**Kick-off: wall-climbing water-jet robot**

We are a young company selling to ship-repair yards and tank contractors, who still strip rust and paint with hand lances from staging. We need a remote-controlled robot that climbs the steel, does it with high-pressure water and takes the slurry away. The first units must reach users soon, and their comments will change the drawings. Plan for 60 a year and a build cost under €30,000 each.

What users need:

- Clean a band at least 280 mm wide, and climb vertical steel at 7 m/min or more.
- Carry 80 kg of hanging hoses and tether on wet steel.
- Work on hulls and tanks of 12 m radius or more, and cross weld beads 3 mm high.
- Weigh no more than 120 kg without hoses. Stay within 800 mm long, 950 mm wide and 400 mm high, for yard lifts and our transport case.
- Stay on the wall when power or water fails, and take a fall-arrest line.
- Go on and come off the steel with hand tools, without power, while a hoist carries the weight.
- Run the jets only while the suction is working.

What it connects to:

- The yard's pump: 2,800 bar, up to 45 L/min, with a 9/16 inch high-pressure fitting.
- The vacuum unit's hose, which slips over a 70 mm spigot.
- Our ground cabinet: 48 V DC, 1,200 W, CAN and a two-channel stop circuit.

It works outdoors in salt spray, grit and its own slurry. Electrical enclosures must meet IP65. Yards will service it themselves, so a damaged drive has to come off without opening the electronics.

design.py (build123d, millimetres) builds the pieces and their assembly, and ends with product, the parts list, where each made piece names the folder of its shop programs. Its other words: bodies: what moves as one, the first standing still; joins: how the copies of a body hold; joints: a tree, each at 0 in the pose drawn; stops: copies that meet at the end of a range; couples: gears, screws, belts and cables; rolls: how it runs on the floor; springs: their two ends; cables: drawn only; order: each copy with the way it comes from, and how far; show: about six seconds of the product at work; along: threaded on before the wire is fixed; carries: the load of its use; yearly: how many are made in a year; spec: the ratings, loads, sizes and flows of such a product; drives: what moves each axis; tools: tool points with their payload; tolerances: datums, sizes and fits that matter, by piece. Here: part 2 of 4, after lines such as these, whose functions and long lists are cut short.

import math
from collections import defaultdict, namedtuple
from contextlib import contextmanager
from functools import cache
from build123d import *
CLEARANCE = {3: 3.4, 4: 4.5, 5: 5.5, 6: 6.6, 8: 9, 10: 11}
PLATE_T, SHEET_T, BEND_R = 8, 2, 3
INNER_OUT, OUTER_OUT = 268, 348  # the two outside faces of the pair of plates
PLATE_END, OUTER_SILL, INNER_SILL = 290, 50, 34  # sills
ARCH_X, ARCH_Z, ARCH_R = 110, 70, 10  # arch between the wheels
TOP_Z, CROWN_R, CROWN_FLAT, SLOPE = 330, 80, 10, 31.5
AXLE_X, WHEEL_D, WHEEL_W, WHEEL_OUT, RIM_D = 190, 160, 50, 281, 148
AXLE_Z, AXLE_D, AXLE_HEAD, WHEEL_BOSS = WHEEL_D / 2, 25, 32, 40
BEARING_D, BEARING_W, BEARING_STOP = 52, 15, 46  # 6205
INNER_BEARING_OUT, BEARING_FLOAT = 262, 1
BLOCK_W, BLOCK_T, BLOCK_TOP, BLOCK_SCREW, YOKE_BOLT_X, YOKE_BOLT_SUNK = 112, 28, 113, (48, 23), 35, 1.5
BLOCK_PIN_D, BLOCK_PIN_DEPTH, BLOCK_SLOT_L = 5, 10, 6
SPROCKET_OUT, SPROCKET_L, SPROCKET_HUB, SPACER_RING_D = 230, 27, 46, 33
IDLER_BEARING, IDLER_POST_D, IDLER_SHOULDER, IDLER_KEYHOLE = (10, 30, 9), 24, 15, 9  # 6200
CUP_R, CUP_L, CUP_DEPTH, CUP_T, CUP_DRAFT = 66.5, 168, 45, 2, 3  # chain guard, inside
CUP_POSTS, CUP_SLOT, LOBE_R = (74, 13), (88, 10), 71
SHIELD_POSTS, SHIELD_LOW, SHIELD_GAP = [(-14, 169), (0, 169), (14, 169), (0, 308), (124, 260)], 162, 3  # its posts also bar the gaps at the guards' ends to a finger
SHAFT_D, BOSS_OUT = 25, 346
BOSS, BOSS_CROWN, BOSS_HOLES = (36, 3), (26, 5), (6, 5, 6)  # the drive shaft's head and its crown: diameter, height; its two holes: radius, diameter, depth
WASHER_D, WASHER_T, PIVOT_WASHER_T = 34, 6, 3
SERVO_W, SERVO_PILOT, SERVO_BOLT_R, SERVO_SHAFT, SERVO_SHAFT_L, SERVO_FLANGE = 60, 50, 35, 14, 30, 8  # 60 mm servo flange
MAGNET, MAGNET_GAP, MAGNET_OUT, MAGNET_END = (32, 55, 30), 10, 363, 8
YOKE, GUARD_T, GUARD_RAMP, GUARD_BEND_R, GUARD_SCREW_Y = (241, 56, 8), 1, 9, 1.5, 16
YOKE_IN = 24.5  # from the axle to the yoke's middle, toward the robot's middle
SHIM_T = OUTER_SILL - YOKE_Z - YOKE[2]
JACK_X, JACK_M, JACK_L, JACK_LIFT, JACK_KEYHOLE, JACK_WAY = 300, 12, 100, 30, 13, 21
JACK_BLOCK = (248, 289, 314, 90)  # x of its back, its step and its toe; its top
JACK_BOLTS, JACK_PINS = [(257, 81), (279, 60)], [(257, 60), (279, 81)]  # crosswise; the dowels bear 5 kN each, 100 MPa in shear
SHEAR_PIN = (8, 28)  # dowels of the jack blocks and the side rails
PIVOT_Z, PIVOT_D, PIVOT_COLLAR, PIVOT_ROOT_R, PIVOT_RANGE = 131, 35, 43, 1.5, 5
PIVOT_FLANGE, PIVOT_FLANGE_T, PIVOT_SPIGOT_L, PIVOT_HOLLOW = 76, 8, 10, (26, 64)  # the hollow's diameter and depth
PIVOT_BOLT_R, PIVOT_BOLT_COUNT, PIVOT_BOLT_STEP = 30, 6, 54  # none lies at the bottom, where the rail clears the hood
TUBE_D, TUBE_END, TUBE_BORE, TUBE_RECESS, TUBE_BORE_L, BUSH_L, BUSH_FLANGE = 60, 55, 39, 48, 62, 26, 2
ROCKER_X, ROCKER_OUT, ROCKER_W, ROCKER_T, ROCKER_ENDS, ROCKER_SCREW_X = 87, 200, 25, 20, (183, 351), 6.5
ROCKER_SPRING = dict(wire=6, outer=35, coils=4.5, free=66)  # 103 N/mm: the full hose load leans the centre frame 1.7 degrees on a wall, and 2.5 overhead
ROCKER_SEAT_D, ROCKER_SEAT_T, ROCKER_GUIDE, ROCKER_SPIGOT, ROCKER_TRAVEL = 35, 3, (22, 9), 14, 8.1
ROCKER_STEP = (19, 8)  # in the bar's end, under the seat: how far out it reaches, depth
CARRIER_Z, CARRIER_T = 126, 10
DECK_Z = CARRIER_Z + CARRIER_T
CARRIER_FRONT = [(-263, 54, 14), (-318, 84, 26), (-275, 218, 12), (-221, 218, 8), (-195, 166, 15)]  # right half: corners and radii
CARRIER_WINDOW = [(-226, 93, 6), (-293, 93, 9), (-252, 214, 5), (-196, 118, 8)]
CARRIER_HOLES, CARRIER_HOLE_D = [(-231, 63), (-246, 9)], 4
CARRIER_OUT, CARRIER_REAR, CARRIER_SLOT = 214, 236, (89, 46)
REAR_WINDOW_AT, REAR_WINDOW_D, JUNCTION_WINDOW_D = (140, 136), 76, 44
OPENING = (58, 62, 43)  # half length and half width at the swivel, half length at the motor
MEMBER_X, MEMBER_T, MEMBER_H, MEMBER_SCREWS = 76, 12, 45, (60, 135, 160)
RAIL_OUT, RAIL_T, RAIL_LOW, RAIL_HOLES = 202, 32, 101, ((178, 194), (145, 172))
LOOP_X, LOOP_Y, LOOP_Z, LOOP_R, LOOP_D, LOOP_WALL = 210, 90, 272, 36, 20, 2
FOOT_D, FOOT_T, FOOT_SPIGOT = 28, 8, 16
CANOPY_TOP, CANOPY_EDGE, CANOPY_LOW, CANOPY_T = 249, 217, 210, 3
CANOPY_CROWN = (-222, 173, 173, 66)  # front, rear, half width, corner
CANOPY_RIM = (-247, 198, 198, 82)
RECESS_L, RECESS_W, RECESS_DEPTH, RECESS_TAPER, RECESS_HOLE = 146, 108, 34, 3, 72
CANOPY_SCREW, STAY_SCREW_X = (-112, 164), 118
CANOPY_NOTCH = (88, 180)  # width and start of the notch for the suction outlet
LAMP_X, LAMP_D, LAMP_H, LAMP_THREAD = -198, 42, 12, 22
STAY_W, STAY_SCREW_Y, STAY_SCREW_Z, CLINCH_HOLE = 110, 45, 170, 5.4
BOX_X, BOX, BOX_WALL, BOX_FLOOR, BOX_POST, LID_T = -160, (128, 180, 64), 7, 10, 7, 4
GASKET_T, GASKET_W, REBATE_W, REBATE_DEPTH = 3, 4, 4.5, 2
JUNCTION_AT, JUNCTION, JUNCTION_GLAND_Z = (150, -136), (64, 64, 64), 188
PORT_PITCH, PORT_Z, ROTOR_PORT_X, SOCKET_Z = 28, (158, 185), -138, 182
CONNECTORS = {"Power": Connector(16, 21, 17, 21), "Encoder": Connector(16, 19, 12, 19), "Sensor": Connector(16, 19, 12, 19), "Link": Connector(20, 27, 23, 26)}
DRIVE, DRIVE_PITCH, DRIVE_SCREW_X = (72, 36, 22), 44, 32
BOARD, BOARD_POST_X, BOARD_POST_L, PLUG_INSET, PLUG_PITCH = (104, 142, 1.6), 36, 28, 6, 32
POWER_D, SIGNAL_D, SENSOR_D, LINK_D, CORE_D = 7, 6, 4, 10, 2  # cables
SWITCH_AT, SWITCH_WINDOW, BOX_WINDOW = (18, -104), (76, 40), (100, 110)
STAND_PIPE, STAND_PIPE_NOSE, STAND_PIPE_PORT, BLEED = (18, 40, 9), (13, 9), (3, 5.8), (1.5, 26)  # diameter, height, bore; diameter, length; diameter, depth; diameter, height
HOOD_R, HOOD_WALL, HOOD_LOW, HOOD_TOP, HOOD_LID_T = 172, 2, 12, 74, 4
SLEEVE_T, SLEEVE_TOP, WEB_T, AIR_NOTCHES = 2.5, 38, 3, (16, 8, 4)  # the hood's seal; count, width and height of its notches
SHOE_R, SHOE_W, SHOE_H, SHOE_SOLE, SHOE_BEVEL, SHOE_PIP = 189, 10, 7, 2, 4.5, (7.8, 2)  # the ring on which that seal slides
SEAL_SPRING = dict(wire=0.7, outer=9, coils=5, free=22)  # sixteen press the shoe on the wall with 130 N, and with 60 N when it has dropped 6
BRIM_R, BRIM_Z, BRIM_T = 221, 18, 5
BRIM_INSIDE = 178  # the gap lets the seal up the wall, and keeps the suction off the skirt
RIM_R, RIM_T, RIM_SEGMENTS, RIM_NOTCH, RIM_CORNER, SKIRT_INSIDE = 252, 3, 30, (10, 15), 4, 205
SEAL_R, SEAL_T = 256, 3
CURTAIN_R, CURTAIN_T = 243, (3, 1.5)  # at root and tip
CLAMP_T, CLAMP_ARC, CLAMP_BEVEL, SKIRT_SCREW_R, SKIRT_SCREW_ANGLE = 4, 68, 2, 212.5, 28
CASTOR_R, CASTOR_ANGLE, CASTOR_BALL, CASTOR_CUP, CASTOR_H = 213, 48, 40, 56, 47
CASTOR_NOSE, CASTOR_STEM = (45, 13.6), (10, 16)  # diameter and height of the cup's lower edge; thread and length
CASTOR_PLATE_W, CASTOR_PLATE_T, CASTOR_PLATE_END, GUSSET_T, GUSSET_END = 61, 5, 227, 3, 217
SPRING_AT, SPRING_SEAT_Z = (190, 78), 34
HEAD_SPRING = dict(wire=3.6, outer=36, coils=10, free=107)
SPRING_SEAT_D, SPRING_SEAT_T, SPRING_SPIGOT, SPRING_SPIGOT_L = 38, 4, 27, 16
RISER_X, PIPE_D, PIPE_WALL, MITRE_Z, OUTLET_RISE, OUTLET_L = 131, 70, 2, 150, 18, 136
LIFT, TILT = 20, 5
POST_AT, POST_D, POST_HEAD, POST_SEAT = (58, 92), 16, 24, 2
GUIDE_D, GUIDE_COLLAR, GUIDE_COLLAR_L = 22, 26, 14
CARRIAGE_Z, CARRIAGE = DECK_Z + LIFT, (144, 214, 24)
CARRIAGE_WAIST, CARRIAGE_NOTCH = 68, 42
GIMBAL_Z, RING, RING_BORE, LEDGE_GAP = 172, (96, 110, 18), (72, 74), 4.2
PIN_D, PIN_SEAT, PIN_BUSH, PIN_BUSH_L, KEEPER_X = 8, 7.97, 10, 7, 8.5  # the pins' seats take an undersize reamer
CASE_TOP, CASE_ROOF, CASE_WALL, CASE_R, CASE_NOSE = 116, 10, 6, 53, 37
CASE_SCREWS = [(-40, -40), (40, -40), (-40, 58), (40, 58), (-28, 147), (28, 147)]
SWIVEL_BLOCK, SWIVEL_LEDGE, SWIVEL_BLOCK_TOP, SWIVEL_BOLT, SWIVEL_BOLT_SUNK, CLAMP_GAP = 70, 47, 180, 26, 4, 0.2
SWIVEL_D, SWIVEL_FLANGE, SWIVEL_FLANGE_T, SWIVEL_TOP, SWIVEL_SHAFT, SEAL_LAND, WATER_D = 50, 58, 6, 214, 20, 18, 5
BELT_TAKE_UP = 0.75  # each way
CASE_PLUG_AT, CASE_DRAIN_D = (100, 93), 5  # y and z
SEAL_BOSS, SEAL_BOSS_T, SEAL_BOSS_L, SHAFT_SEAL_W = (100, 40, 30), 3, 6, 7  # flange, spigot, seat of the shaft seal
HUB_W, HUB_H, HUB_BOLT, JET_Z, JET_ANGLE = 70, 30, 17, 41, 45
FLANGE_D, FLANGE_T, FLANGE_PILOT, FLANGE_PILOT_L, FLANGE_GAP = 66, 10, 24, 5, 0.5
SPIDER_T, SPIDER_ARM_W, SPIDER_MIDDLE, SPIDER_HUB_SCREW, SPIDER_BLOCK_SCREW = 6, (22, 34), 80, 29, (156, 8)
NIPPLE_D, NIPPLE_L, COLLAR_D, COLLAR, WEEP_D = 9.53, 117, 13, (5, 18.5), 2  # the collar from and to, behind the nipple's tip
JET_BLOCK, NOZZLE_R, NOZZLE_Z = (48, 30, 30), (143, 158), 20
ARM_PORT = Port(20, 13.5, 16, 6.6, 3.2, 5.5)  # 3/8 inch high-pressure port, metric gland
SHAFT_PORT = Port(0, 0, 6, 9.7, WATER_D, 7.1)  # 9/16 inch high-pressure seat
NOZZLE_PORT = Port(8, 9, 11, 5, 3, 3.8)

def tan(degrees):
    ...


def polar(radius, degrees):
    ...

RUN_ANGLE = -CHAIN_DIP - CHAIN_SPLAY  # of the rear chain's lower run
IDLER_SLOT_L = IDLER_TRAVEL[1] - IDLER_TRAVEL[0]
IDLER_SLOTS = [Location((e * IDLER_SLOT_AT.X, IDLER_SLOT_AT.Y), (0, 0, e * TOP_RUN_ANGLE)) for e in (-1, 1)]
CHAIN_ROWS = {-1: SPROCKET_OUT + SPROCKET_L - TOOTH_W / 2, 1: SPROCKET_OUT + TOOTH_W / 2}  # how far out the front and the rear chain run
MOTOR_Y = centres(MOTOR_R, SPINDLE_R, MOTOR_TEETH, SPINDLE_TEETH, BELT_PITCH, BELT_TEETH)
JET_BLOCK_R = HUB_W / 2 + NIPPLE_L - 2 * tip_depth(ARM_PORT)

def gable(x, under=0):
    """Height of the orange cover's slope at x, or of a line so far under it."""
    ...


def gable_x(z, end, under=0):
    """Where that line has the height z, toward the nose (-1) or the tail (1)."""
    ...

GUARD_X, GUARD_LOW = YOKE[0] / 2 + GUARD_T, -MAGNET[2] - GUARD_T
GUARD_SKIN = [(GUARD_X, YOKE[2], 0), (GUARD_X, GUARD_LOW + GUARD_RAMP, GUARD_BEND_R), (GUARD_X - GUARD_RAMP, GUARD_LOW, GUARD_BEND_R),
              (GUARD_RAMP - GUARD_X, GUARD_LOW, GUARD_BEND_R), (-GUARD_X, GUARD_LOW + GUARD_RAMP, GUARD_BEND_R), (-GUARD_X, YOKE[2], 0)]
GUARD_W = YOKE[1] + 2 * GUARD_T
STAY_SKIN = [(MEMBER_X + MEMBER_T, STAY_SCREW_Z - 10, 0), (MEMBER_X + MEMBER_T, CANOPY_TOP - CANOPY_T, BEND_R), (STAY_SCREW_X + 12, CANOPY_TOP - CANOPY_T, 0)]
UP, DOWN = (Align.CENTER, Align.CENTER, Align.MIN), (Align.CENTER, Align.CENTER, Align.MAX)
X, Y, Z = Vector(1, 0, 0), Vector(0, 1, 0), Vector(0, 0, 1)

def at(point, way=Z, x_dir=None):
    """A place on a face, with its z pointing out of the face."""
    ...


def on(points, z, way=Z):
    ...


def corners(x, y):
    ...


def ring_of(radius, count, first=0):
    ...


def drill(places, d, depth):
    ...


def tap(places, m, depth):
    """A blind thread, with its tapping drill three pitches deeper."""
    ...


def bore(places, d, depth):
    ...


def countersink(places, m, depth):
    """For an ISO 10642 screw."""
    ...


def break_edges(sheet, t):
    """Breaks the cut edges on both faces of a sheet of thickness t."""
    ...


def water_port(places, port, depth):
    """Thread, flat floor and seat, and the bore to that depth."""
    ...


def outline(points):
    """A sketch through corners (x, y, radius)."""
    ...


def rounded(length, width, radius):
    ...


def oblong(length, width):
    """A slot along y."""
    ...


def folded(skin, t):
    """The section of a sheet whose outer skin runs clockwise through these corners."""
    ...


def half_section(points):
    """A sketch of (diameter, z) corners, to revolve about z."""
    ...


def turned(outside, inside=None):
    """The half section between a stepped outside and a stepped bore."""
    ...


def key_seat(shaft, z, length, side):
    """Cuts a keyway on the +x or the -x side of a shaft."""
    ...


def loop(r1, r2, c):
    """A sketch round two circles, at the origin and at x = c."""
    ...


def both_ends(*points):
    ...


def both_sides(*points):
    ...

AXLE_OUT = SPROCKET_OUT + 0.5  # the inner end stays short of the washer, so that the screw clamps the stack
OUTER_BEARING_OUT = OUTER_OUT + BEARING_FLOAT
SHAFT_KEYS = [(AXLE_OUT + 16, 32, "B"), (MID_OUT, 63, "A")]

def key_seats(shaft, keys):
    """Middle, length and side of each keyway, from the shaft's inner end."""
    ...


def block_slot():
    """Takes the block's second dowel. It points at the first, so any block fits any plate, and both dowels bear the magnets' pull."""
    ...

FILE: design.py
@cache
def make_axle_block():
    """Holds the outer bearing, and the magnets under it."""
    low, top = OUTER_SILL - AXLE_Z, BLOCK_TOP - AXLE_Z
    with BuildPart() as p:
        extrude(outline([(x, y, 3) for x, y in [(-BLOCK_W / 2, low), (BLOCK_W / 2, low), (BLOCK_W / 2, top), (-BLOCK_W / 2, top)]]), BLOCK_T)
        bore([at((0, 0, 0), -Z)], BEARING_D, BEARING_W + 2 * BEARING_FLOAT)
        drill([at((0, 0, BLOCK_T))], BEARING_STOP, BLOCK_T)
        drill(on(corners(*BLOCK_SCREW), BLOCK_T), CLEARANCE[6], BLOCK_T)
        drill([at((-BLOCK_SCREW[0], 0, 0), -Z)], BLOCK_PIN_D, BLOCK_PIN_DEPTH)
        extrude(block_slot(), BLOCK_PIN_DEPTH, mode=Mode.SUBTRACT)
        bolts = [at((s * YOKE_BOLT_X, top, MAGNET_OUT - OUTER_OUT), Y) for s in (-1, 1)]
        drill(bolts, CLEARANCE[8], top - low)
        drill(bolts, 14, YOKE_BOLT_SUNK)
    return p.part


def axle_spacer(length):
    with BuildPart() as p:
        revolve(turned([(SPACER_RING_D, 0, length)], [(AXLE_D + 0.1, 0, length)]), Axis.Z)
    return p.part


@cache
def make_sprocket_spacer():
    return axle_spacer(INNER_BEARING_OUT - SPROCKET_OUT - SPROCKET_L)


@cache
def make_wheel_spacer():
    return axle_spacer(OUTER_BEARING_OUT - WHEEL_OUT - WHEEL_W)


@cache
def make_end_washer():
    with BuildPart() as p:
        Cylinder(WASHER_D / 2, WASHER_T, align=UP)
        countersink([at((0, 0, WASHER_T))], 8, WASHER_T)
    return p.part


@cache
def make_drive_shaft():
    """Its solid head is the bright boss in the outer plate. The end screw clamps sprocket and hollow shaft against it with 15 kN,
    65 MPa in shear, while a pin spanner holds it by the two holes."""
    end, (radius, d, depth) = BOSS_OUT - AXLE_OUT, BOSS_HOLES
    with BuildPart() as p:
        revolve(turned([(SHAFT_D - 0.02, 0, end), (BOSS[0], end, end + BOSS[1]), (BOSS_CROWN[0], end + BOSS[1], end + BOSS_CROWN[1])]), Axis.Z)
        tap([at((0, 0, 0), -Z)], 8, 20)
        drill(on(ring_of(radius, 2), end + BOSS_CROWN[1]), d, depth)
        for seat in key_seats(SHAFT_D, SHAFT_KEYS):
            key_seat(SHAFT_D, *seat)
    return p.part


def idler_post(end):
    """Holds an idler in its chain's plane. It is pushed along its slot, onto the upper run, and clamped."""
    length = INNER_OUT - CHAIN_ROWS[end] - IDLER_BEARING[2] / 2
    with BuildPart() as p:
        revolve(turned([(IDLER_POST_D, 0, length - 5), (IDLER_SHOULDER, length - 5, length)]), Axis.Z)
        drill([at((0, 0, length))], IDLER_BEARING[0] + 0.2, length)
    return p.part


@cache
def make_front_idler_post():
    return idler_post(-1)


@cache
def make_rear_idler_post():
    return idler_post(1)


def cup_body(wall, low, length):
    """The chain guard's outside, or the forming tool within it. z = 0 is the inner plate's face; x runs from the axle along the chain."""
    top = CUP_DEPTH + wall
    with BuildPart(mode=Mode.PRIVATE) as p:
        with BuildSketch(Plane.XY.offset(low)):
            r = CUP_R + wall + (CUP_DEPTH - low) * tan(CUP_DRAFT)
            SlotCenterPoint((length / 2, 0), (0, 0), 2 * r)
        extrude(amount=top - low, taper=CUP_DRAFT)
        fillet(p.edges().group_by(Axis.Z)[-1], 5 + wall)
    return p.part


def cup_slot():
    """Lets the motor's cables through, and the guard slide off them."""
    start, width = CUP_SLOT
    return Pos(start + CUP_L / 2, 0) * Rot(0, 0, 90) * oblong(CUP_L, width)


@cache
def make_chain_guard():
    with BuildPart() as p:
        add(cup_body(CUP_T, 0.5, CUP_L + 10))
        add(cup_body(0, 0, CUP_L + 10), mode=Mode.SUBTRACT)
        split(bisect_by=Plane.YZ.offset(CUP_L), keep=Keep.BOTTOM)
        extrude(cup_slot(), 2 * CUP_DEPTH, mode=Mode.SUBTRACT)
        drill(on(both_sides(CUP_POSTS), CUP_DEPTH + CUP_T), CLEARANCE[5], CUP_T)
    return p.part


@cache
def make_sprocket_shield():
    """Closes the gable between the two chain guards, over the drive sprocket."""
    under, end = SHEET_T + SHIELD_GAP, Vector(AXLE_X, AXLE_Z) - polar(CUP_L + SHIELD_GAP, RUN_ANGLE)
    edge, top = lambda x: end.Y + (x - end.X) * tan(90 + RUN_ANGLE), TOP_Z - under
    half = {}
    for e in (-1, 1):
        corner = (gable(e * end.X, under) - end.Y) / (tan(90 + RUN_ANGLE) + tan(SLOPE)) + end.X
        half[e] = [(e * (end.X + (SHIELD_LOW - end.Y) / tan(90 + RUN_ANGLE)), SHIELD_LOW, 3), (e * corner, edge(corner), 2), (gable_x(top, e, under), top, CROWN_R - 2 * under)]
    with BuildPart() as p:
        extrude(outline(half[1] + half[-1][::-1]), SHEET_T / 2, both=True)
        drill(on(SHIELD_POSTS, SHEET_T / 2), CLEARANCE[5], SHEET_T)
        for slot in IDLER_SLOTS:
            extrude(slot * oblong(IDLER_SLOT_L + IDLER_KEYHOLE, IDLER_KEYHOLE), SHEET_T, both=True, mode=Mode.SUBTRACT)  # the idlers are set through these
    return p.part


# ================================================================ Magnet units
@cache
def make_yoke():
    with BuildPart() as p:
        Box(*YOKE, align=UP)
        drill(on([(YOKE_IN + s * YOKE_BOLT_X, 0) for s in (-1, 1)], YOKE[2]), 8, YOKE[2])  # M8; its own x points away from the robot's middle
        tap([at((s * YOKE[0] / 2, y, YOKE[2] / 2), X * s) for s in (-1, 1) for y in (-GUARD_SCREW_Y, GUARD_SCREW_Y)], 4, 8)
    return p.part


MAGNET_END_SECTION = [(0, 0), (0, 1 - MAGNET[2]), (MAGNET_END, MAGNET_END + 1 - MAGNET[2]), (MAGNET_END, 0)]


@cache
def make_magnet_end():
    """Ends the row of blocks, and backs the guard's ramp."""
    with BuildPart() as p:
        extrude(outline(MAGNET_END_SECTION), MAGNET[1] / 2, both=True)
    return p.part


@cache
def make_magnet_guard():
    with BuildPart() as p:
        extrude(folded(GUARD_SKIN, GUARD_T), GUARD_W / 2, both=True)
        drill([at((s * GUARD_X, YOKE[2] / 2, y), X * s) for s in (-1, 1) for y in (-GUARD_SCREW_Y, GUARD_SCREW_Y)], CLEARANCE[4], GUARD_T)
    return p.part


@cache
def make_guard_cheek():
    """Two of these close the guard to a pan, which keeps water and grit from the blocks."""
    x, ramp = YOKE[0] / 2, GUARD_RAMP - GUARD_T * (2 - math.sqrt(2))
    half = [(x, YOKE[2], 0), (x, ramp - MAGNET[2], GUARD_BEND_R), (x - ramp, -MAGNET[2], GUARD_BEND_R)]
    with BuildPart() as p:
        extrude(outline([*half, *[(-u, v, r) for u, v, r in half[::-1]]]), GUARD_T / 2, both=True)
    return p.part


JACK_W, JACK_SEAT = 2 * (MAGNET_OUT - OUTER_OUT), JACK_L - JACK_LIFT


@cache
def make_jack_block():
    """Dowelled to the outer plate; its toe reaches past the magnets' end. Either face goes against the plate."""
    back, shoulder, toe, top = JACK_BLOCK
    with BuildPart() as p:
        extrude(outline([(back, OUTER_SILL), (toe, OUTER_SILL), (toe, JACK_SEAT), (shoulder, JACK_SEAT), (shoulder, top), (back, top)]), JACK_W / 2, both=True)
        drill([at((JACK_X, JACK_SEAT, 0), Y)], JACK_M, JACK_SEAT - OUTER_SILL)  # M12
        drill(on(JACK_BOLTS, JACK_W / 2), CLEARANCE[6], JACK_W)
        drill(on(JACK_PINS, JACK_W / 2), SHEAR_PIN[0], JACK_W)
    return p.part


@cache
def make_magnet_shim():
    with BuildPart() as p:
        with BuildSketch():
            RectangleRounded(BLOCK_W - 6, BLOCK_T, 2)
        extrude(amount=SHIM_T)
        drill(on(ring_of(YOKE_BOLT_X, 2), SHIM_T), CLEARANCE[8], SHIM_T)
    return p.part


# ================================================================ Side pivots
PIVOT_IN = RAIL_OUT - PIVOT_SPIGOT_L
PIVOT_BOLTS = [polar(PIVOT_BOLT_R, 90 + (k - (PIVOT_BOLT_COUNT - 1) / 2) * PIVOT_BOLT_STEP) for k in range(PIVOT_BOLT_COUNT)]
PIVOT_END = INNER_OUT + TUBE_BORE_L + BUSH_FLANGE + 0.2


@cache
def make_pivot_tube():
    length = OUTER_OUT - INNER_OUT
    with BuildPart() as p:
        revolve(turned([(TUBE_END - 0.04, 0, PLATE_T), (TUBE_D, PLATE_T, length - PLATE_T), (TUBE_END + 0.08, length - PLATE_T, length)], [(TUBE_BORE, 0, TUBE_BORE_L), (TUBE_RECESS, TUBE_BORE_L, length)]), Axis.Z)
    return p.part


@cache
def make_pivot_shaft():
    """The magnets and a skid turn together bend it with 810 N m: 192 MPa. Six M8 at 22 N m clamp its flange on the rail with 90 kN,
    which keeps the joint shut up to 1000 N m; the spigot only centres it."""
    flange, journal, end = RAIL_OUT - PIVOT_IN, INNER_OUT - BUSH_FLANGE - PIVOT_IN, PIVOT_END - PIVOT_IN
    collar = flange + PIVOT_FLANGE_T
    with BuildPart() as p:
        revolve(turned([(PIVOT_D - 0.02, 0, flange), (PIVOT_FLANGE, flange, collar), (PIVOT_COLLAR, collar, journal), (PIVOT_D - 0.06, journal, end)]), Axis.Z)
        circles = p.edges().filter_by(GeomType.CIRCLE)
        fillet([circles.filter_by_position(Axis.Z, z - 0.1, z + 0.1).sort_by(SortBy.RADIUS)[0] for z in (collar, journal)], PIVOT_ROOT_R)
        drill([at((0, 0, 0), -Z)], *PIVOT_HOLLOW)
        drill(on(PIVOT_BOLTS, collar), CLEARANCE[8], PIVOT_FLANGE_T)
        tap([at((0, 0, end))], 8, 20)
    return p.part


@cache
def make_pivot_washer():
    with BuildPart() as p:
        Cylinder(TUBE_RECESS / 2 - 1.5, PIVOT_WASHER_T, align=UP)
        drill([at((0, 0, PIVOT_WASHER_T))], CLEARANCE[8], PIVOT_WASHER_T)
    return p.part


ROCKER_SCREWS = both_sides(*[(out - ROCKER_OUT, ROCKER_SCREW_X) for out in (INNER_OUT + PLATE_T / 2, OUTER_OUT - PLATE_T / 2)])
ROCKER_ROOM = CARRIER_Z - ARCH_Z + ROCKER_STEP[1]
ROCKER_SEAT_H = (ROCKER_ROOM - ROCKER_TRAVEL) / 2


@cache
def make_rocker_bar():
    """Ties the two plates, and carries a centring spring at its origin."""
    with BuildPart() as p:
        with Locations((ROCKER_ENDS[0] - ROCKER_OUT, 0, 0)):
            Box(ROCKER_ENDS[1] - ROCKER_ENDS[0], ROCKER_W, ROCKER_T, align=(Align.MIN, Align.CENTER, Align.MAX))
        Box(2 * ROCKER_STEP[0], ROCKER_W, ROCKER_STEP[1], align=DOWN, mode=Mode.SUBTRACT)
        countersink([at((0, 0, -ROCKER_T), -Z)], 6, ROCKER_T)
        countersink(on(ROCKER_SCREWS, -ROCKER_T, -Z), 4, ROCKER_T)
    return p.part


@cache
def make_rocker_seat():
    """Two of these hold a centring spring, and meet at the end of the pivot's range."""
    with BuildPart() as p:
        revolve(turned([(ROCKER_SEAT_D, 0, ROCKER_SEAT_T), (ROCKER_GUIDE[0], ROCKER_SEAT_T, ROCKER_GUIDE[1]), (ROCKER_SPIGOT, ROCKER_GUIDE[1], ROCKER_SEAT_H)]), Axis.Z)
        tap([at((0, 0, 0), -Z)], 6, 12)
    return p.part


ROCKER_SPRING_L = ROCKER_ROOM - 2 * ROCKER_SEAT_T
HEAD_SPRING_L = CARRIER_Z - SPRING_SEAT_Z - 2 * SPRING_SEAT_T


def coil(spring, length):
    with BuildPart() as p:
        Cylinder(spring["outer"] / 2, length, align=UP)
        Cylinder(spring["outer"] / 2 - spring["wire"], length, align=UP, mode=Mode.SUBTRACT)
    return p.part


@cache
def make_rocker_spring():
    return coil(ROCKER_SPRING, ROCKER_SPRING_L)


# ================================================================ Centre frame
def box_screws(size):
    return corners(size[0] / 2 - BOX_POST, size[1] / 2 - BOX_POST)


MEMBER_BOLTS = [(s * (MEMBER_X + MEMBER_T / 2), y) for s in (-1, 1) for y in (*MEMBER_SCREWS, *(-v for v in MEMBER_SCREWS))]
BOX_BOLTS = [(BOX_X + x, y) for x, y in box_screws(BOX)] + [(JUNCTION_AT[0] + x, JUNCTION_AT[1] + y) for x, y in box_screws(JUNCTION)]


@cache
def make_carrier():
    notch = RAIL_OUT - RAIL_T - 1
    long, wide, narrow = OPENING
    side = [*CARRIER_FRONT, (-145, CARRIER_FRONT[-1][1], 15), (-120, CARRIER_OUT, 10), (-MEMBER_X - 0.5, CARRIER_OUT, 2), (-MEMBER_X - 0.5, notch, 0.5)]
    rear = [(MEMBER_X + 0.5, notch, 0.5), (MEMBER_X + 0.5, CARRIER_OUT, 2), (150, CARRIER_OUT, 20), (CARRIER_REAR, CARRIER_OUT + 150 - CARRIER_REAR, 20), (CARRIER_REAR, CARRIER_SLOT[1], 8), (*CARRIER_SLOT, 20)]
    opening = [(-narrow, notch, 2), (-narrow, wide + 20, 8), (-long, wide + 8, 8), (-long, -wide, 8), (long, -wide, 8), (long, wide + 8, 8), (narrow, wide + 20, 8), (narrow, notch, 2)]
    with BuildPart() as p:
        with BuildSketch():
            add(outline([*side, *opening, *rear, *[(x, -y, r) for x, y, r in (side + rear)[::-1]]]))
            for s in (-1, 1):
                add(outline([(x, s * y, r) for x, y, r in CARRIER_WINDOW]), mode=Mode.SUBTRACT)
            with Locations((0, SWITCH_AT[1])):
                SlotOverall(*SWITCH_WINDOW, mode=Mode.SUBTRACT)
            with Locations((BOX_X, 0)):
                RectangleRounded(*BOX_WINDOW, 15, mode=Mode.SUBTRACT)  # saves weight
            for place, d in ((REAR_WINDOW_AT, REAR_WINDOW_D), (JUNCTION_AT, JUNCTION_WINDOW_D)):
                with Locations(place):
                    Circle(d / 2, mode=Mode.SUBTRACT)  # saves weight
        extrude(amount=CARRIER_T)
        drill(on(both_sides(*CARRIER_HOLES), CARRIER_T), CARRIER_HOLE_D, CARRIER_T)
        drill(on(MEMBER_BOLTS, CARRIER_T), CLEARANCE[6], CARRIER_T)
        countersink(on(BOX_BOLTS, 0, -Z), 5, CARRIER_T)
        countersink(on(both_sides((LOOP_X, LOOP_Y)), 0, -Z), 10, CARRIER_T)
        countersink(on(corners(*SPRING_AT), CARRIER_T), 8, CARRIER_T)
        countersink(on(corners(ROCKER_X, ROCKER_OUT), CARRIER_T), 6, CARRIER_T)
        drill(on(both_sides(CANOPY_SCREW), CARRIER_T), CLEARANCE[5], CARRIER_T)
        drill(on(corners(*POST_AT), CARRIER_T), 8, CARRIER_T)  # M8
        drill(on(corners(*POST_AT), CARRIER_T), POST_D, POST_SEAT)
    return p.part


# Two screws and two dowels, crosswise, at each end of a rail: the dowels carry the magnets' moment in shear
RAIL_BOLTS, RAIL_PINS = (list(zip(RAIL_HOLES[0], RAIL_HOLES[1][::way])) for way in (-1, 1))


@cache
def make_cross_member():
    """Stands on the carrier and takes the bending that the magnets put into the pivots.."""
    with BuildPart() as p:
        Box(MEMBER_T, 2 * RAIL_OUT, MEMBER_H, align=UP)
        drill([at((MEMBER_T / 2, s * y, z - DECK_Z), X) for s in (-1, 1) for y, z in RAIL_BOLTS], CLEARANCE[8], MEMBER_T)
        drill([at((MEMBER_T / 2, s * y, z - DECK_Z), X) for s in (-1, 1) for y, z in RAIL_PINS], SHEAR_PIN[0], MEMBER_T)
        drill([at((MEMBER_T / 2, s * STAY_SCREW_Y, STAY_SCREW_Z - DECK_Z), X) for s in (-1, 1)], 5, MEMBER_T)  # M5
        tap(on(both_sides(*[(0, y) for y in MEMBER_SCREWS]), 0, -Z), 6, 13)
    return p.part


@cache
def make_side_rail():
    """Holds a pivot shaft between the cross members.."""
    top, deck, low = DECK_Z + MEMBER_H - PIVOT_Z, DECK_Z - PIVOT_Z, RAIL_LOW - PIVOT_Z
    with BuildPart() as p:
        extrude(outline([(-MEMBER_X, top), (-MEMBER_X, deck), (-PIVOT_BOLT_R, low, 20), (PIVOT_BOLT_R, low, 20), (MEMBER_X, deck), (MEMBER_X, top)]), RAIL_T)
        bore([at((0, 0, RAIL_T))], PIVOT_D, RAIL_T)
        tap(on(PIVOT_BOLTS, RAIL_T), 8, 20)
        drill([at((s * MEMBER_X, z - PIVOT_Z, y - RAIL_OUT + RAIL_T), X * s) for s in (-1, 1) for y, z in RAIL_PINS], SHEAR_PIN[0], SHEAR_PIN[1] - MEMBER_T + 2)
        tap([at((s * MEMBER_X, z - PIVOT_Z, y - RAIL_OUT + RAIL_T), X * s) for s in (-1, 1) for y, z in RAIL_BOLTS], 8, 20)
    return p.part


LOOP_H = LOOP_Z - DECK_Z - FOOT_T


@cache
def make_rear_loop():
    """The hoses are tied to it."""
    with BuildPart() as p:
        with BuildLine() as path:
            FilletPolyline((0, -LOOP_Y, 0), (0, -LOOP_Y, LOOP_H), (0, LOOP_Y, LOOP_H), (0, LOOP_Y, 0), radius=LOOP_R)
        with BuildSketch():
            with Locations((0, -LOOP_Y)):
                Circle(LOOP_D / 2)
                Circle(LOOP_D / 2 - LOOP_WALL, mode=Mode.SUBTRACT)
        sweep(path=path.line)
    return p.part


@cache
def make_loop_foot():
    with BuildPart() as p:
        revolve(turned([(FOOT_D, 0, FOOT_T), (LOOP_D - 2 * LOOP_WALL - 0.4, FOOT_T, FOOT_T + FOOT_SPIGOT)]), Axis.Z)
        drill([at((0, 0, 0), -Z)], 10, FOOT_T + FOOT_SPIGOT)  # M10
    return p.part


# ================================================================ Central cover
def octagon(size, grow, z, radius):
    front, rear, half, corner = size
    front, rear, half, corner = front - grow, rear + grow, half + grow, corner + grow * (2 - math.sqrt(2))
    points = [(front, corner - half), (front + corner, -half), (rear - corner, -half), (rear, corner - half), (rear, half - corner), (rear - corner, half), (front + corner, half), (front, half - corner)]
    return Plane.XY.offset(z) * outline([(x, y, radius) for x, y in points])


def canopy_body(wall, low=0):
    """The central cover's outside, or the forming tool inside its wall. z = 0 is its lower edge."""
    top, edge = CANOPY_TOP - CANOPY_LOW, CANOPY_EDGE - CANOPY_LOW
    lean = math.degrees(math.atan2(CANOPY_CROWN[0] - CANOPY_RIM[0], top - edge))
    r = 8 - wall
    with BuildPart(mode=Mode.PRIVATE) as p:
        knee = edge - wall * tan((lean + 5) / 2)
        loft([octagon(CANOPY_RIM, (edge - low) * tan(5) - wall, low, r), octagon(CANOPY_RIM, (edge - knee) * tan(5) - wall, knee, r), octagon(CANOPY_CROWN, -wall * tan((90 - lean) / 2), top - wall, r)], ruled=True)
        well = [Plane.XY.offset(z) * oblong(RECESS_L + 2 * grow, RECESS_W + 2 * grow) for z, grow in ((top - RECESS_DEPTH - wall, wall - RECESS_TAPER), (top, wall))]
        loft(well, ruled=True, mode=Mode.SUBTRACT)
        fillet(p.edges().group_by(Axis.Z)[-1], 5 - wall)
    return p.part


def canopy_notch():
    half, start, end = CANOPY_NOTCH[0] / 2, CANOPY_NOTCH[1], CANOPY_RIM[1] + 12
    return outline([(start, -half, 6), (end, -half, 6), (end, half, 6), (start, half, 6)])


CANOPY_SCREWS = [*both_sides(CANOPY_SCREW), (STAY_SCREW_X, 0)]


@cache
def make_central_cover():
    top = CANOPY_TOP - CANOPY_LOW
    with BuildPart() as p:
        add(canopy_body(0))
        add(canopy_body(CANOPY_T, -1), mode=Mode.SUBTRACT)
        drill([at((0, 0, top))], RECESS_HOLE, top)
        drill([at((LAMP_X, 0, top))], LAMP_THREAD + 0.5, CANOPY_T + 2)
        drill(on(CANOPY_SCREWS, top), CLEARANCE[4], CANOPY_T + 2)
        extrude(canopy_notch(), top, mode=Mode.SUBTRACT)
    return p.part


COVER_POST_D, COVER_POST_L = 12, CANOPY_TOP - CANOPY_T - DECK_Z


@cache
def make_cover_post():
    with BuildPart() as p:
        revolve(turned([(COVER_POST_D, 0, COVER_POST_L)]), Axis.Z)
        tap([at((0, 0, 0), -Z)], 5, 12)
        tap([at((0, 0, COVER_POST_L))], 4, 10)
    return p.part

@cache
def make_cover_stay():
    """Its own z runs across the robot.."""
    with BuildPart() as p:
        extrude(folded(STAY_SKIN, SHEET_T), STAY_W / 2, both=True)
        drill([at((STAY_SKIN[0][0], STAY_SCREW_Z, s * STAY_SCREW_Y), -X) for s in (-1, 1)], CLEARANCE[5], SHEET_T)
        drill([at((STAY_SCREW_X, STAY_SKIN[-1][1], 0), Y)], CLINCH_HOLE, SHEET_T)  # self-clinching nut M4
    return p.part


# ================================================================ Electrics
# A socket in the box's side: its kind, place and cable, and the angle by which an angled plug's arm rises toward the tail
Socket = namedtuple("Socket", "kind x side z d tilt")
TRAVEL_SOCKETS = {s: [Socket(kind, BOX_X + k * PORT_PITCH / 2, s, PORT_Z[0], d, None) for kind, k, d in (("Power", 1, POWER_D), ("Encoder", -1, SIGNAL_D))] for s in (-1, 1)}
ROTOR_SOCKETS = [Socket("Power", ROTOR_PORT_X, 1, PORT_Z[1], POWER_D, 15), Socket("Encoder", ROTOR_PORT_X - PORT_PITCH, 1, PORT_Z[1], SIGNAL_D, 50)]
LAMP_SOCKET = Socket("Sensor", ROTOR_PORT_X - 2 * PORT_PITCH, 1, PORT_Z[1], SENSOR_D, 90)
SWITCH_SOCKETS = [Socket("Sensor", BOX_X + k * PORT_PITCH, -1, PORT_Z[1], SENSOR_D, 65) for k in (-1, 0)]
LINK_SOCKET = Socket("Link", BOX_X + PORT_PITCH, -1, PORT_Z[1], LINK_D, 6)
SOCKETS = [*TRAVEL_SOCKETS[-1], *TRAVEL_SOCKETS[1], *ROTOR_SOCKETS, LINK_SOCKET, *SWITCH_SOCKETS[::-1], LAMP_SOCKET]
DRIVES_AT = [(0, k * DRIVE_PITCH) for k in (-1, 0, 1)]
DRIVE_SCREWS = [(x + s * DRIVE_SCREW_X, y) for x, y in DRIVES_AT for s in (-1, 1)]
BOARD_HOLES = both_ends(*[(BOARD_POST_X, (k - 1.5) * DRIVE_PITCH) for k in range(4)])  # beside the drives, so that 24 stay free before each of their sockets


def box_room(size, grow=0):
    """The room in a box, which leaves a post in each corner."""
    x, y, post = size[0] / 2 - BOX_WALL + grow, size[1] / 2 - BOX_WALL + grow, 2 * BOX_POST + grow * (2 - math.sqrt(2))
    return outline([(sx * u, sy * v, 10.5 + grow) for sx, sy in corners(1, 1) for u, v in [(x, y - post), (x - post, y)][::sx * sy]])


def box_body(size):
    with BuildPart(mode=Mode.PRIVATE) as p:
        extrude(rounded(*size[:2], 3), size[2])
        extrude(Plane.XY.offset(BOX_FLOOR) * box_room(size), size[2], mode=Mode.SUBTRACT)
        extrude(Plane.XY.offset(size[2] - REBATE_DEPTH) * box_room(size, REBATE_W), REBATE_DEPTH, mode=Mode.SUBTRACT)
        tap(on(box_screws(size), size[2]), 4, 10)
        tap(on(box_screws(size), 0, -Z), 5, 12)
    return p.part


def box_lid(size):
    with BuildPart() as p:
        extrude(rounded(*size[:2], 3), LID_T)
        drill(on(box_screws(size), LID_T), CLEARANCE[4], LID_T)
    return p.part


def box_gasket(size):
    """Closed-cell EPDM; it lies in the rebate, inside the screws, and the lid squeezes it by a third."""
    with BuildPart() as p:
        with BuildSketch():
            add(box_room(size, GASKET_W + 0.3))
            add(box_room(size, 0.3), mode=Mode.SUBTRACT)
        extrude(amount=GASKET_T)
    return p.part


@cache
def make_electronics_box():
    with BuildPart() as p:
        add(box_body(BOX))
        for kind, x, s, z, *_ in SOCKETS:
            drill([at((x - BOX_X, s * BOX[1] / 2, z - DECK_Z), Y * s)], CONNECTORS[kind].panel, BOX_WALL + 1)  # M16 or M20 x 1.5
        tap(on(DRIVE_SCREWS + BOARD_HOLES, BOX_FLOOR), 3, 6.5)
    return p.part


@cache
def make_electronics_lid():
    return box_lid(BOX)


@cache
def make_electronics_gasket():
    return box_gasket(BOX)


@cache
def make_junction_box():
    with BuildPart() as p:
        add(box_body(JUNCTION))
        drill([at((-JUNCTION[0] / 2, 0, JUNCTION_GLAND_Z - DECK_Z), -X)], 16, BOX_WALL + 1)  # M16 x 1.5
        drill([at((JUNCTION[0] / 2, 0, SOCKET_Z - DECK_Z), X)], 20, BOX_WALL + 1)  # M20 x 1.5 for the tether's socket
    return p.part


@cache
def make_junction_lid():
    return box_lid(JUNCTION)


@cache
def make_junction_gasket():
    return box_gasket(JUNCTION)


@cache
def make_controller_board():
    with BuildPart() as p:
        Box(*BOARD, align=UP)
        drill(on(BOARD_HOLES, BOARD[2]), 3.2, BOARD[2])
    return p.part


# ================================================================ Hood and skirt
QUARTERS = (0, 90, 180, 270)
SKIRT_BOLTS = [tuple(polar(SKIRT_SCREW_R, a + k * SKIRT_SCREW_ANGLE))[:2] for a in QUARTERS for k in (-1, 0, 1)]
CASTORS = corners(*tuple(polar(CASTOR_R, CASTOR_ANGLE))[:2])
SWITCHES = both_ends(SWITCH_AT)
SEAL_SPRINGS = ring_of(SHOE_R, AIR_NOTCHES[0], 180 / AIR_NOTCHES[0])  # between the notches
GUSSET_ROOT = math.sqrt(HOOD_R ** 2 - (CASTOR_PLATE_W / 2) ** 2)
HOOD_WALL_H, BRIM_TOP = HOOD_TOP - HOOD_LID_T - HOOD_LOW, BRIM_Z + BRIM_T


@cache
def make_hood_lid():
    with BuildPart() as p:
        with BuildSketch():
            Circle(HOOD_R)
            Circle(SEAL_BOSS[1] / 2 + 0.2, mode=Mode.SUBTRACT)
            with Locations((RISER_X, 0)):
                Circle(PIPE_D / 2 - PIPE_WALL, mode=Mode.SUBTRACT)
        extrude(amount=HOOD_LID_T)
        drill(on(CASE_SCREWS, HOOD_LID_T), CLEARANCE[5], HOOD_LID_T)
        drill(on(SWITCHES, HOOD_LID_T), STAND_PIPE_NOSE[0] + 0.4, HOOD_LID_T)
    return p.part


@cache
def make_hood_wall():
    with BuildPart() as p:
        Cylinder(HOOD_R, HOOD_WALL_H, align=UP)
        Cylinder(HOOD_R - HOOD_WALL, HOOD_WALL_H, align=UP, mode=Mode.SUBTRACT)
    return p.part


@cache
def make_hood_brim():
    """Hangs on the gussets, clear of the wall."""
    with BuildPart() as p:
        with BuildSketch():
            Circle(BRIM_R)
            Circle(BRIM_INSIDE, mode=Mode.SUBTRACT)
            for x, y in CASTORS:
                SlotCenterPoint((1.1 * x, 1.1 * y), (x, y), CASTOR_CUP + 2, mode=Mode.SUBTRACT)
        extrude(amount=BRIM_T)
        break_edges(p.part, BRIM_T)
        drill(on(SKIRT_BOLTS + SEAL_SPRINGS, BRIM_T), 4, BRIM_T)  # M4
        drill(on(corners(*SPRING_AT), BRIM_T), 8, BRIM_T)  # M8
    return p.part


@cache
def make_hood_gusset():
    """One on each side of a castor takes its load to lid and brim, and arches over the seal's band.."""
    length, top, plate = GUSSET_END - GUSSET_ROOT, HOOD_TOP - HOOD_LID_T - BRIM_TOP, CASTOR_H + CASTOR_PLATE_T - BRIM_TOP
    gap, arch = BRIM_INSIDE + 1 - HOOD_R, SLEEVE_TOP + 4 - BRIM_TOP
    with BuildPart() as p:
        extrude(outline([(gap, 0), (length, 0), (length, plate + 3), (6, top), (0, top), (0, arch), (gap, arch, 3)]), GUSSET_T / 2, both=True)
    return p.part


@cache
def make_castor_plate():
    """Welded to the wall and between two gussets. Its origin lies on the hood's axis.."""
    half = CASTOR_PLATE_W / 2
    with BuildPart() as p:
        with BuildSketch():
            add(outline([(0, -half), (CASTOR_PLATE_END, -half, 8), (CASTOR_PLATE_END, half, 8), (0, half)]))
            Circle(HOOD_R, mode=Mode.SUBTRACT)
        extrude(amount=CASTOR_PLATE_T)
        drill([at((CASTOR_R, 0, CASTOR_PLATE_T))], CLEARANCE[CASTOR_STEM[0]], CASTOR_PLATE_T)
    return p.part


@cache
def make_stand_pipe():
    """Carries a vacuum switch above the spray. Its foot is shut toward the jets, and opens sideways under the lid. Clean air runs down it
    from the bleed hole, which also vents the switch, and so stops the jets, if the foot clogs. z = 0 is the lid's top.."""
    (d, height, inside), (nose, nose_l), (port, port_z) = STAND_PIPE, STAND_PIPE_NOSE, STAND_PIPE_PORT
    with BuildPart() as p:
        revolve(turned([(nose, -nose_l, 0), (d, 0, height)]), Axis.Z)
        drill([at((0, 0, height))], 10, 8)  # M10 x 1
        drill([at((0, 0, height))], inside, height + nose_l - 1.5)
        drill([at(way * nose / 2 - Z * port_z, way) for way in (X, Y)], port, nose)
        drill([at((d / 2, 0, BLEED[1]), X)], BLEED[0], d / 2)
    return p.part


SEAL_INSIDE, SHOE_HEEL, SHOE_TOE = HOOD_R - HOOD_WALL, SHOE_R - SHOE_W / 2, SHOE_R + SHOE_W / 2


@cache
def make_hood_seal():
    """80 Shore A. A band clamps its sleeve on the hood's wall, whose edge stands on its ledge. The shoe floats on the web, from 4 above the castors' plane
    to 6 under it: springs and suction keep it on the wall, and its bevels ride over a bead. Its notches let in the air that carries the slurry away.."""
    (count, notch_w, notch_h), outside = AIR_NOTCHES, HOOD_R + SLEEVE_T
    shoe = [(SHOE_HEEL, SHOE_BEVEL), (SHOE_R - SHOE_SOLE / 2, 0), (SHOE_R + SHOE_SOLE / 2, 0), (SHOE_TOE, SHOE_BEVEL), (SHOE_TOE, SHOE_H), (SHOE_HEEL, SHOE_H)]
    sleeve = [(outside, HOOD_LOW - WEB_T / 2, 2), (outside, SLEEVE_TOP), (HOOD_R - 0.1, SLEEVE_TOP), (HOOD_R - 0.1, HOOD_LOW), (SEAL_INSIDE, HOOD_LOW), (SEAL_INSIDE, HOOD_LOW - WEB_T)]
    with BuildPart() as p:
        revolve(half_section([(2 * r, *rest) for r, *rest in shoe + sleeve]), Axis.Z)
        with PolarLocations(SHOE_R, count):
            Box(2 * SHOE_W, notch_w, notch_h, align=UP, mode=Mode.SUBTRACT)
        with Locations(*on(SEAL_SPRINGS, SHOE_H)):
            Cylinder(SHOE_PIP[0] / 2, SHOE_PIP[1], align=UP)  # each grips a spring's end
    return p.part


@cache
def make_seal_boss():
    """Holds the shaft seal. Its flange is centred in the belt case, which carries the shaft, and its spigot guides the hood's lid. z = 0 is the lid's top.."""
    (flange, spigot, seat), floor = SEAL_BOSS, SEAL_BOSS_T - SHAFT_SEAL_W
    with BuildPart() as p:
        revolve(turned([(spigot, -SEAL_BOSS_L, 0), (flange - 0.05, 0, SEAL_BOSS_T)], [(SEAL_LAND + 3, -SEAL_BOSS_L, floor), (seat, floor, SEAL_BOSS_T)]), Axis.Z)
    return p.part


MITRE = (90 - OUTLET_RISE) / 2


def pipe(length):
    """A tube from z = 0 to a mitre that crosses its axis at that length, short on the +x side."""
    with BuildPart() as p:
        Cylinder(PIPE_D / 2, length + PIPE_D, align=UP)
        Cylinder(PIPE_D / 2 - PIPE_WALL, length + PIPE_D, align=UP, mode=Mode.SUBTRACT)
        split(bisect_by=Plane(origin=(0, 0, length), z_dir=(tan(MITRE), 0, 1)), keep=Keep.BOTTOM)
    return p.part


@cache
def make_suction_riser():
    return pipe(MITRE_Z - HOOD_TOP)


@cache
def make_suction_outlet():
    return pipe(OUTLET_L)


@cache
def make_white_rim():
    """Its fingers press the splash skirt on the wall."""
    width, depth = RIM_NOTCH
    notches = [place for place in PolarLocations(RIM_R, RIM_SEGMENTS) if all((place.position - castor).length > CASTOR_CUP for castor in CASTORS)]  # none beside a castor
    with BuildPart() as p:
        with BuildSketch() as ring:
            Circle(RIM_R)
            with Locations(*notches):
                add(outline([(1, -width / 2 - 0.5), (1, width / 2 + 0.5), (-depth - 1, 0, 0.6)]), mode=Mode.SUBTRACT)
            fillet([v for v in ring.vertices() if math.hypot(v.X, v.Y) > RIM_R - 0.01], RIM_CORNER)
            Circle(SKIRT_INSIDE, mode=Mode.SUBTRACT)
            with Locations(*CASTORS):
                Circle(CASTOR_CUP / 2, mode=Mode.SUBTRACT)
        extrude(amount=RIM_T)
        drill(on(SKIRT_BOLTS, RIM_T), CLEARANCE[4], RIM_T)
    return p.part


SEAL_TOP = BRIM_Z - RIM_T


@cache
def make_skirt_seal():
    low, (root, tip) = SEAL_TOP - SEAL_T, CURTAIN_T
    flange = [(CURTAIN_R, low), (SEAL_R, low), (SEAL_R, SEAL_TOP), (SKIRT_INSIDE, SEAL_TOP), (SKIRT_INSIDE, low)]
    with BuildPart() as p:
        revolve(half_section([(2 * r, z) for r, z in [*flange, (CURTAIN_R - root, low), (CURTAIN_R - tip, 0), (CURTAIN_R, 0)]]), Axis.Z)
        with BuildSketch(Plane.XY.offset(low)):
            for x, y in CASTORS:
                SlotCenterPoint((0.9 * x, 0.9 * y), (x, y), CASTOR_NOSE[0] + 5)
        extrude(amount=SEAL_T, mode=Mode.SUBTRACT)
        drill(on(SKIRT_BOLTS, SEAL_TOP), CLEARANCE[4], SEAL_T)
    return p.part


CLAMP_Z = SEAL_TOP - SEAL_T - CLAMP_T  # 8 above the wall, and its screws' heads are flush


@cache
def make_clamp_ring():
    """One of its four segments, which lie between the castors.."""
    section = [(SKIRT_INSIDE, 0), (BRIM_R - CLAMP_BEVEL, 0), (BRIM_R, CLAMP_BEVEL), (BRIM_R, CLAMP_T), (SKIRT_INSIDE, CLAMP_T)]
    with BuildPart() as p:
        revolve(Rot(0, 0, -CLAMP_ARC / 2) * half_section([(2 * r, z) for r, z in section]), Axis.Z, CLAMP_ARC)
        countersink(on(SKIRT_BOLTS[:3], 0, -Z), 4, CLAMP_T)
    return p.part


@cache
def make_spring_seat():
    with BuildPart() as p:
        revolve(turned([(SPRING_SEAT_D, 0, SPRING_SEAT_T), (SPRING_SPIGOT, SPRING_SEAT_T, SPRING_SEAT_T + SPRING_SPIGOT_L)]), Axis.Z)
        drill([at((0, 0, 0), -Z)], 8, SPRING_SEAT_T + SPRING_SPIGOT_L)  # M8
    return p.part


SEAL_SPRING_L = BRIM_Z - SHOE_H


@cache
def make_seal_spring():
    return coil(SEAL_SPRING, SEAL_SPRING_L)


@cache
def make_head_spring():
    return coil(HEAD_SPRING, HEAD_SPRING_L)


# ================================================================ Lift and gimbal
GUIDE_L = CARRIAGE[2] + GUIDE_COLLAR_L
POST_L = POST_SEAT + GUIDE_L + 2 * LIFT
POST_BOLT_L = 100
POST_HEAD_L = POST_BOLT_L - POST_L - (CARRIER_T - POST_SEAT)


@cache
def make_guide_post():
    """Its head ends the lift."""
    with BuildPart() as p:
        revolve(turned([(POST_D - 0.15, 0, POST_L), (POST_HEAD, POST_L, POST_L + POST_HEAD_L)]), Axis.Z)
        drill([at((0, 0, 0), -Z)], 8.5, POST_L + POST_HEAD_L)
    return p.part


@cache
def make_guide_bush():
    with BuildPart() as p:
        revolve(turned([(GUIDE_D + 0.07, 0, CARRIAGE[2]), (GUIDE_COLLAR, CARRIAGE[2], GUIDE_L)], [(POST_D, 0, GUIDE_L)]), Axis.Z)
    return p.part


LEDGE_Z = GIMBAL_Z - RING[2] / 2 - LEDGE_GAP


@cache
def make_carriage():
    x, y = CARRIAGE[0] / 2, CARRIAGE[1] / 2
    half = [(x, y, 12), (CARRIAGE_NOTCH, y, 12), (CARRIAGE_NOTCH, CARRIAGE_WAIST, 10), (-CARRIAGE_NOTCH, CARRIAGE_WAIST, 10), (-CARRIAGE_NOTCH, y, 12), (-x, y, 12)]
    with BuildPart() as p:
        extrude(outline([*half, *[(-u, -v, r) for u, v, r in half]]), CARRIAGE[2])
        extrude(Plane.XY.offset(LEDGE_Z - CARRIAGE_Z) * rounded(RING[0] + 6, RING[1] + 2, 7), CARRIAGE[2], mode=Mode.SUBTRACT)  # its floor ends the pitch
        extrude(rounded(RING[0] - 14, RING[1] + 2, 7), CARRIAGE[2], mode=Mode.SUBTRACT)
        bore(on(corners(*POST_AT), CARRIAGE[2]), GUIDE_D, CARRIAGE[2])
        drill([at((0, s * CARRIAGE_WAIST, GIMBAL_Z - CARRIAGE_Z), Y * s) for s in (-1, 1)], PIN_SEAT, CARRIAGE_WAIST - RING[1] / 2)
        drill([at((KEEPER_X, s * CARRIAGE_WAIST, GIMBAL_Z - CARRIAGE_Z), Y * s) for s in (-1, 1)], 4, CARRIAGE_WAIST - RING[1] / 2)  # M4, for the pins' keepers
    return p.part


@cache
def make_gimbal_ring():
    with BuildPart() as p:
        with BuildSketch():
            RectangleRounded(*RING[:2], 8)
            RectangleRounded(*RING_BORE, 7, mode=Mode.SUBTRACT)
        extrude(amount=RING[2] / 2, both=True)
        for s in (-1, 1):
            drill([at((s * RING[0] / 2, 0, 0), X * s)], PIN_SEAT, (RING[0] - RING_BORE[0]) / 2 + 1)
            drill([at((0, s * RING[1] / 2, 0), Y * s)], PIN_BUSH, (RING[1] - RING_BORE[1]) / 2 + 1)
    return p.part


@cache
def make_swivel_block():
    """Clamps the swivel's flange on the belt case; its ledges end the roll."""
    foot = CASE_TOP + CLAMP_GAP
    top = SWIVEL_BLOCK_TOP - foot
    with BuildPart() as p:
        extrude(rounded(SWIVEL_BLOCK, 2 * SWIVEL_LEDGE, 8), LEDGE_Z - foot)
        extrude(rounded(SWIVEL_BLOCK, SWIVEL_BLOCK, 8), top)
        drill([at((0, 0, top))], SWIVEL_D + 0.2, top)
        bore([at((0, 0, 0), -Z)], SWIVEL_FLANGE + 0.2, SWIVEL_FLANGE_T - CLAMP_GAP)
        drill(on(corners(SWIVEL_BOLT, SWIVEL_BOLT), top), CLEARANCE[6], top)
        drill(on(corners(SWIVEL_BOLT, SWIVEL_BOLT), top), 11, SWIVEL_BOLT_SUNK)
        drill([at((s * SWIVEL_BLOCK / 2, 0, GIMBAL_Z - foot), X * s) for s in (-1, 1)], PIN_BUSH, SWIVEL_BLOCK / 2)
    return p.part


# ================================================================ Rotor
MOTOR_BOLTS = [(x, MOTOR_Y + y) for x, y in ring_of(SERVO_BOLT_R, 4, 45)]
SWIVEL_PILOT = 40


@cache
def make_belt_case():
    top, end = CASE_TOP - HOOD_TOP, MOTOR_Y + CASE_NOSE
    half = [(CASE_R, -CASE_R, 18), (CASE_R, 62, 18), (CASE_NOSE, 80, 12), (CASE_NOSE, end, 9)]
    with BuildPart() as p:
        extrude(outline([*half, *[(-x, y, r) for x, y, r in half[::-1]]]), top)
        extrude(Rot(0, 0, 90) * loop(CASE_R - CASE_WALL, 22, MOTOR_Y), top - CASE_ROOF, mode=Mode.SUBTRACT)
        bore([at((0, 0, top))], SWIVEL_PILOT, CASE_ROOF)
        drill([at((0, 0, 0), -Z)], SEAL_BOSS[0], SEAL_BOSS_T)
        drill([at((CASE_R, 0, SEAL_BOSS_T + 4), X)], CASE_DRAIN_D, CASE_WALL + 1)  # a leaking seal drains and shows here
        drill([at((CASE_NOSE, CASE_PLUG_AT[0], CASE_PLUG_AT[1] - HOOD_TOP), X)], 16, 14)  # M16 x 1.5; the belt's tension is felt through it
        extrude(Pos(0, MOTOR_Y, top - 4) * oblong(SERVO_PILOT + 2 * BELT_TAKE_UP, SERVO_PILOT + 0.1), 4, mode=Mode.SUBTRACT)  # the motor slides here to tension the belt
        drill([at((0, MOTOR_Y, top))], 38, CASE_ROOF)
        drill(on(corners(SWIVEL_BOLT, SWIVEL_BOLT), top), 6, CASE_ROOF)  # M6
        tap(on(MOTOR_BOLTS, top), 4, CASE_ROOF)
        tap(on(CASE_SCREWS, 0, -Z), 5, 11)
    return p.part


@cache
def make_rotor_flange():
    """Screwed onto the swivel's shaft. Four screws draw the hub up to it, and so the shaft's cone into its seat: they pull 40 kN of the 88 that they bear, against 21 kN of water."""
    with BuildPart() as p:
        revolve(turned([(FLANGE_PILOT - 0.06, -FLANGE_PILOT_L, 0), (FLANGE_D, 0, FLANGE_T)]), Axis.Z)
        drill([at((0, 0, FLANGE_T))], 16, FLANGE_T + FLANGE_PILOT_L)  # M16 x 1.5
        drill(on(corners(HUB_BOLT, HUB_BOLT), FLANGE_T), 8, FLANGE_T)  # M8
    return p.part


WEEP_IN, WEEP_L, SHAFT_BORE_L = ARM_PORT.floor - WEEP_D / 2 - 0.2, 7, HUB_H / 2 + 2


@cache
def make_rotor_hub():
    """z = 0 is the axis of the four arms."""
    top = at((0, 0, HUB_H / 2))
    with BuildPart() as p:
        Box(HUB_W, HUB_W, HUB_H)
        water_port([at(polar(HUB_W / 2, a), polar(1, a)) for a in (0, 90, 180, 270)], ARM_PORT, HUB_W / 2)
        bore([top], FLANGE_PILOT, SHAFT_PORT.floor)
        water_port([top], SHAFT_PORT, SHAFT_BORE_L)
        drill(on(corners(HUB_BOLT, HUB_BOLT), HUB_H / 2), CLEARANCE[8], HUB_H)
        tap(on(corners(SPIDER_HUB_SCREW, SPIDER_HUB_SCREW), HUB_H / 2), 5, 8)
        drill(on(ring_of(HUB_W / 2 - WEEP_IN, 4), -HUB_H / 2, -Z), WEEP_D, WEEP_L)  # a leaking seat shows here
    return p.part


JET_BORE_L = NOZZLE_R[1] - JET_BLOCK_R + 2


@cache
def make_nozzle_block():
    """x = 0 is the face that the nipple enters."""
    with BuildPart() as p:
        Box(*JET_BLOCK, align=(Align.MIN, Align.CENTER, Align.CENTER))
        water_port([at((0, 0, 0), -X)], ARM_PORT, JET_BORE_L)
        water_port(on([(r - JET_BLOCK_R, 0) for r in NOZZLE_R], -JET_BLOCK[2] / 2, -Z), NOZZLE_PORT, JET_BLOCK[2] / 2)
        drill([at((WEEP_IN, 0, -JET_BLOCK[2] / 2), -Z)], WEEP_D, WEEP_L)
        tap(on(both_sides((SPIDER_BLOCK_SCREW[0] - JET_BLOCK_R, SPIDER_BLOCK_SCREW[1])), JET_BLOCK[2] / 2), 5, 8)
    return p.part


def four_ways(points):
    """The points, and their like at each quarter turn."""
    return [(*tuple(Vector(x, y).rotate(Axis.Z, a))[:2], *rest) for a in QUARTERS for x, y, *rest in points]


SPIDER_SCREWS = corners(SPIDER_HUB_SCREW, SPIDER_HUB_SCREW) + four_ways(both_sides(SPIDER_BLOCK_SCREW))


@cache
def make_rotor_spider():
    """Lies on the hub and the four blocks, and takes the jets' recoil and the blocks' pull off the nipples. Its wide holes let the cones seat first."""
    middle, (root, tip), end = SPIDER_MIDDLE / 2, (w / 2 for w in SPIDER_ARM_W), JET_BLOCK_R + JET_BLOCK[0]
    half = [(middle, root, 12), (end - 30, root, 10), (end - 20, tip, 10), (end, tip, 3)]
    with BuildPart() as p:
        with BuildSketch():
            add(outline(four_ways([*[(x, -y, r) for x, y, r in half], *half[::-1], (middle, middle, 10)])))
            Circle(FLANGE_D / 2 + 0.3, mode=Mode.SUBTRACT)
        extrude(amount=SPIDER_T)
        break_edges(p.part, SPIDER_T)
        drill(on(SPIDER_SCREWS, SPIDER_T), CLEARANCE[6], SPIDER_T)
    return p.part


# ================================================================ Standard parts
CAP_HEAD = {3: (5.5, 2.5), 4: (7, 3), 5: (8.5, 4), 6: (10, 5), 8: (13, 6), 10: (16, 8), 12: (18, 10)}  # ISO 4762: head, key
BUTTON_HEAD = {3: (5.7, 1.65, 2), 4: (7.6, 2.2, 2.5), 5: (9.5, 2.75, 3), 6: (10.5, 3.3, 4), 8: (14, 4.4, 5), 10: (17.5, 5.5, 6)}  # ISO 7380: head, height, key
SUNK_KEY = {3: 2, 4: 2.5, 5: 3, 6: 4, 8: 5, 10: 6}  # ISO 10642


def hexagon(across, z0, z1, mode=Mode.ADD):
    extrude(Plane.XY.offset(z0) * outline(ring_of(across / math.sqrt(3), 6)), z1 - z0, mode=mode)


@cache
def make_screw(standard, m, length):
    if standard == "ISO4762":
        (d, key), top = CAP_HEAD[m], m
        head = [(m, 0), (d, 0), (d, 0.9 * m), (0.9 * d, m)]
    elif standard == "ISO7380":
        d, top, key = BUTTON_HEAD[m]
        head = [(m, 0), (d, 0), (d, 0.15 * top), (0.8 * d, 0.65 * top), (0.5 * d, top)]
    else:
        key, top = SUNK_KEY[m], 0
        head = [(m, -0.62 * m), (2.24 * m, 0)]
    with BuildPart() as p:
        revolve(half_section([(0, -length), (0.8 * m, -length), (m, 0.1 * m - length), *head, (0, top)]), Axis.Z)
        hexagon(key, top - 0.4 * m, top, Mode.SUBTRACT)
    return p.part
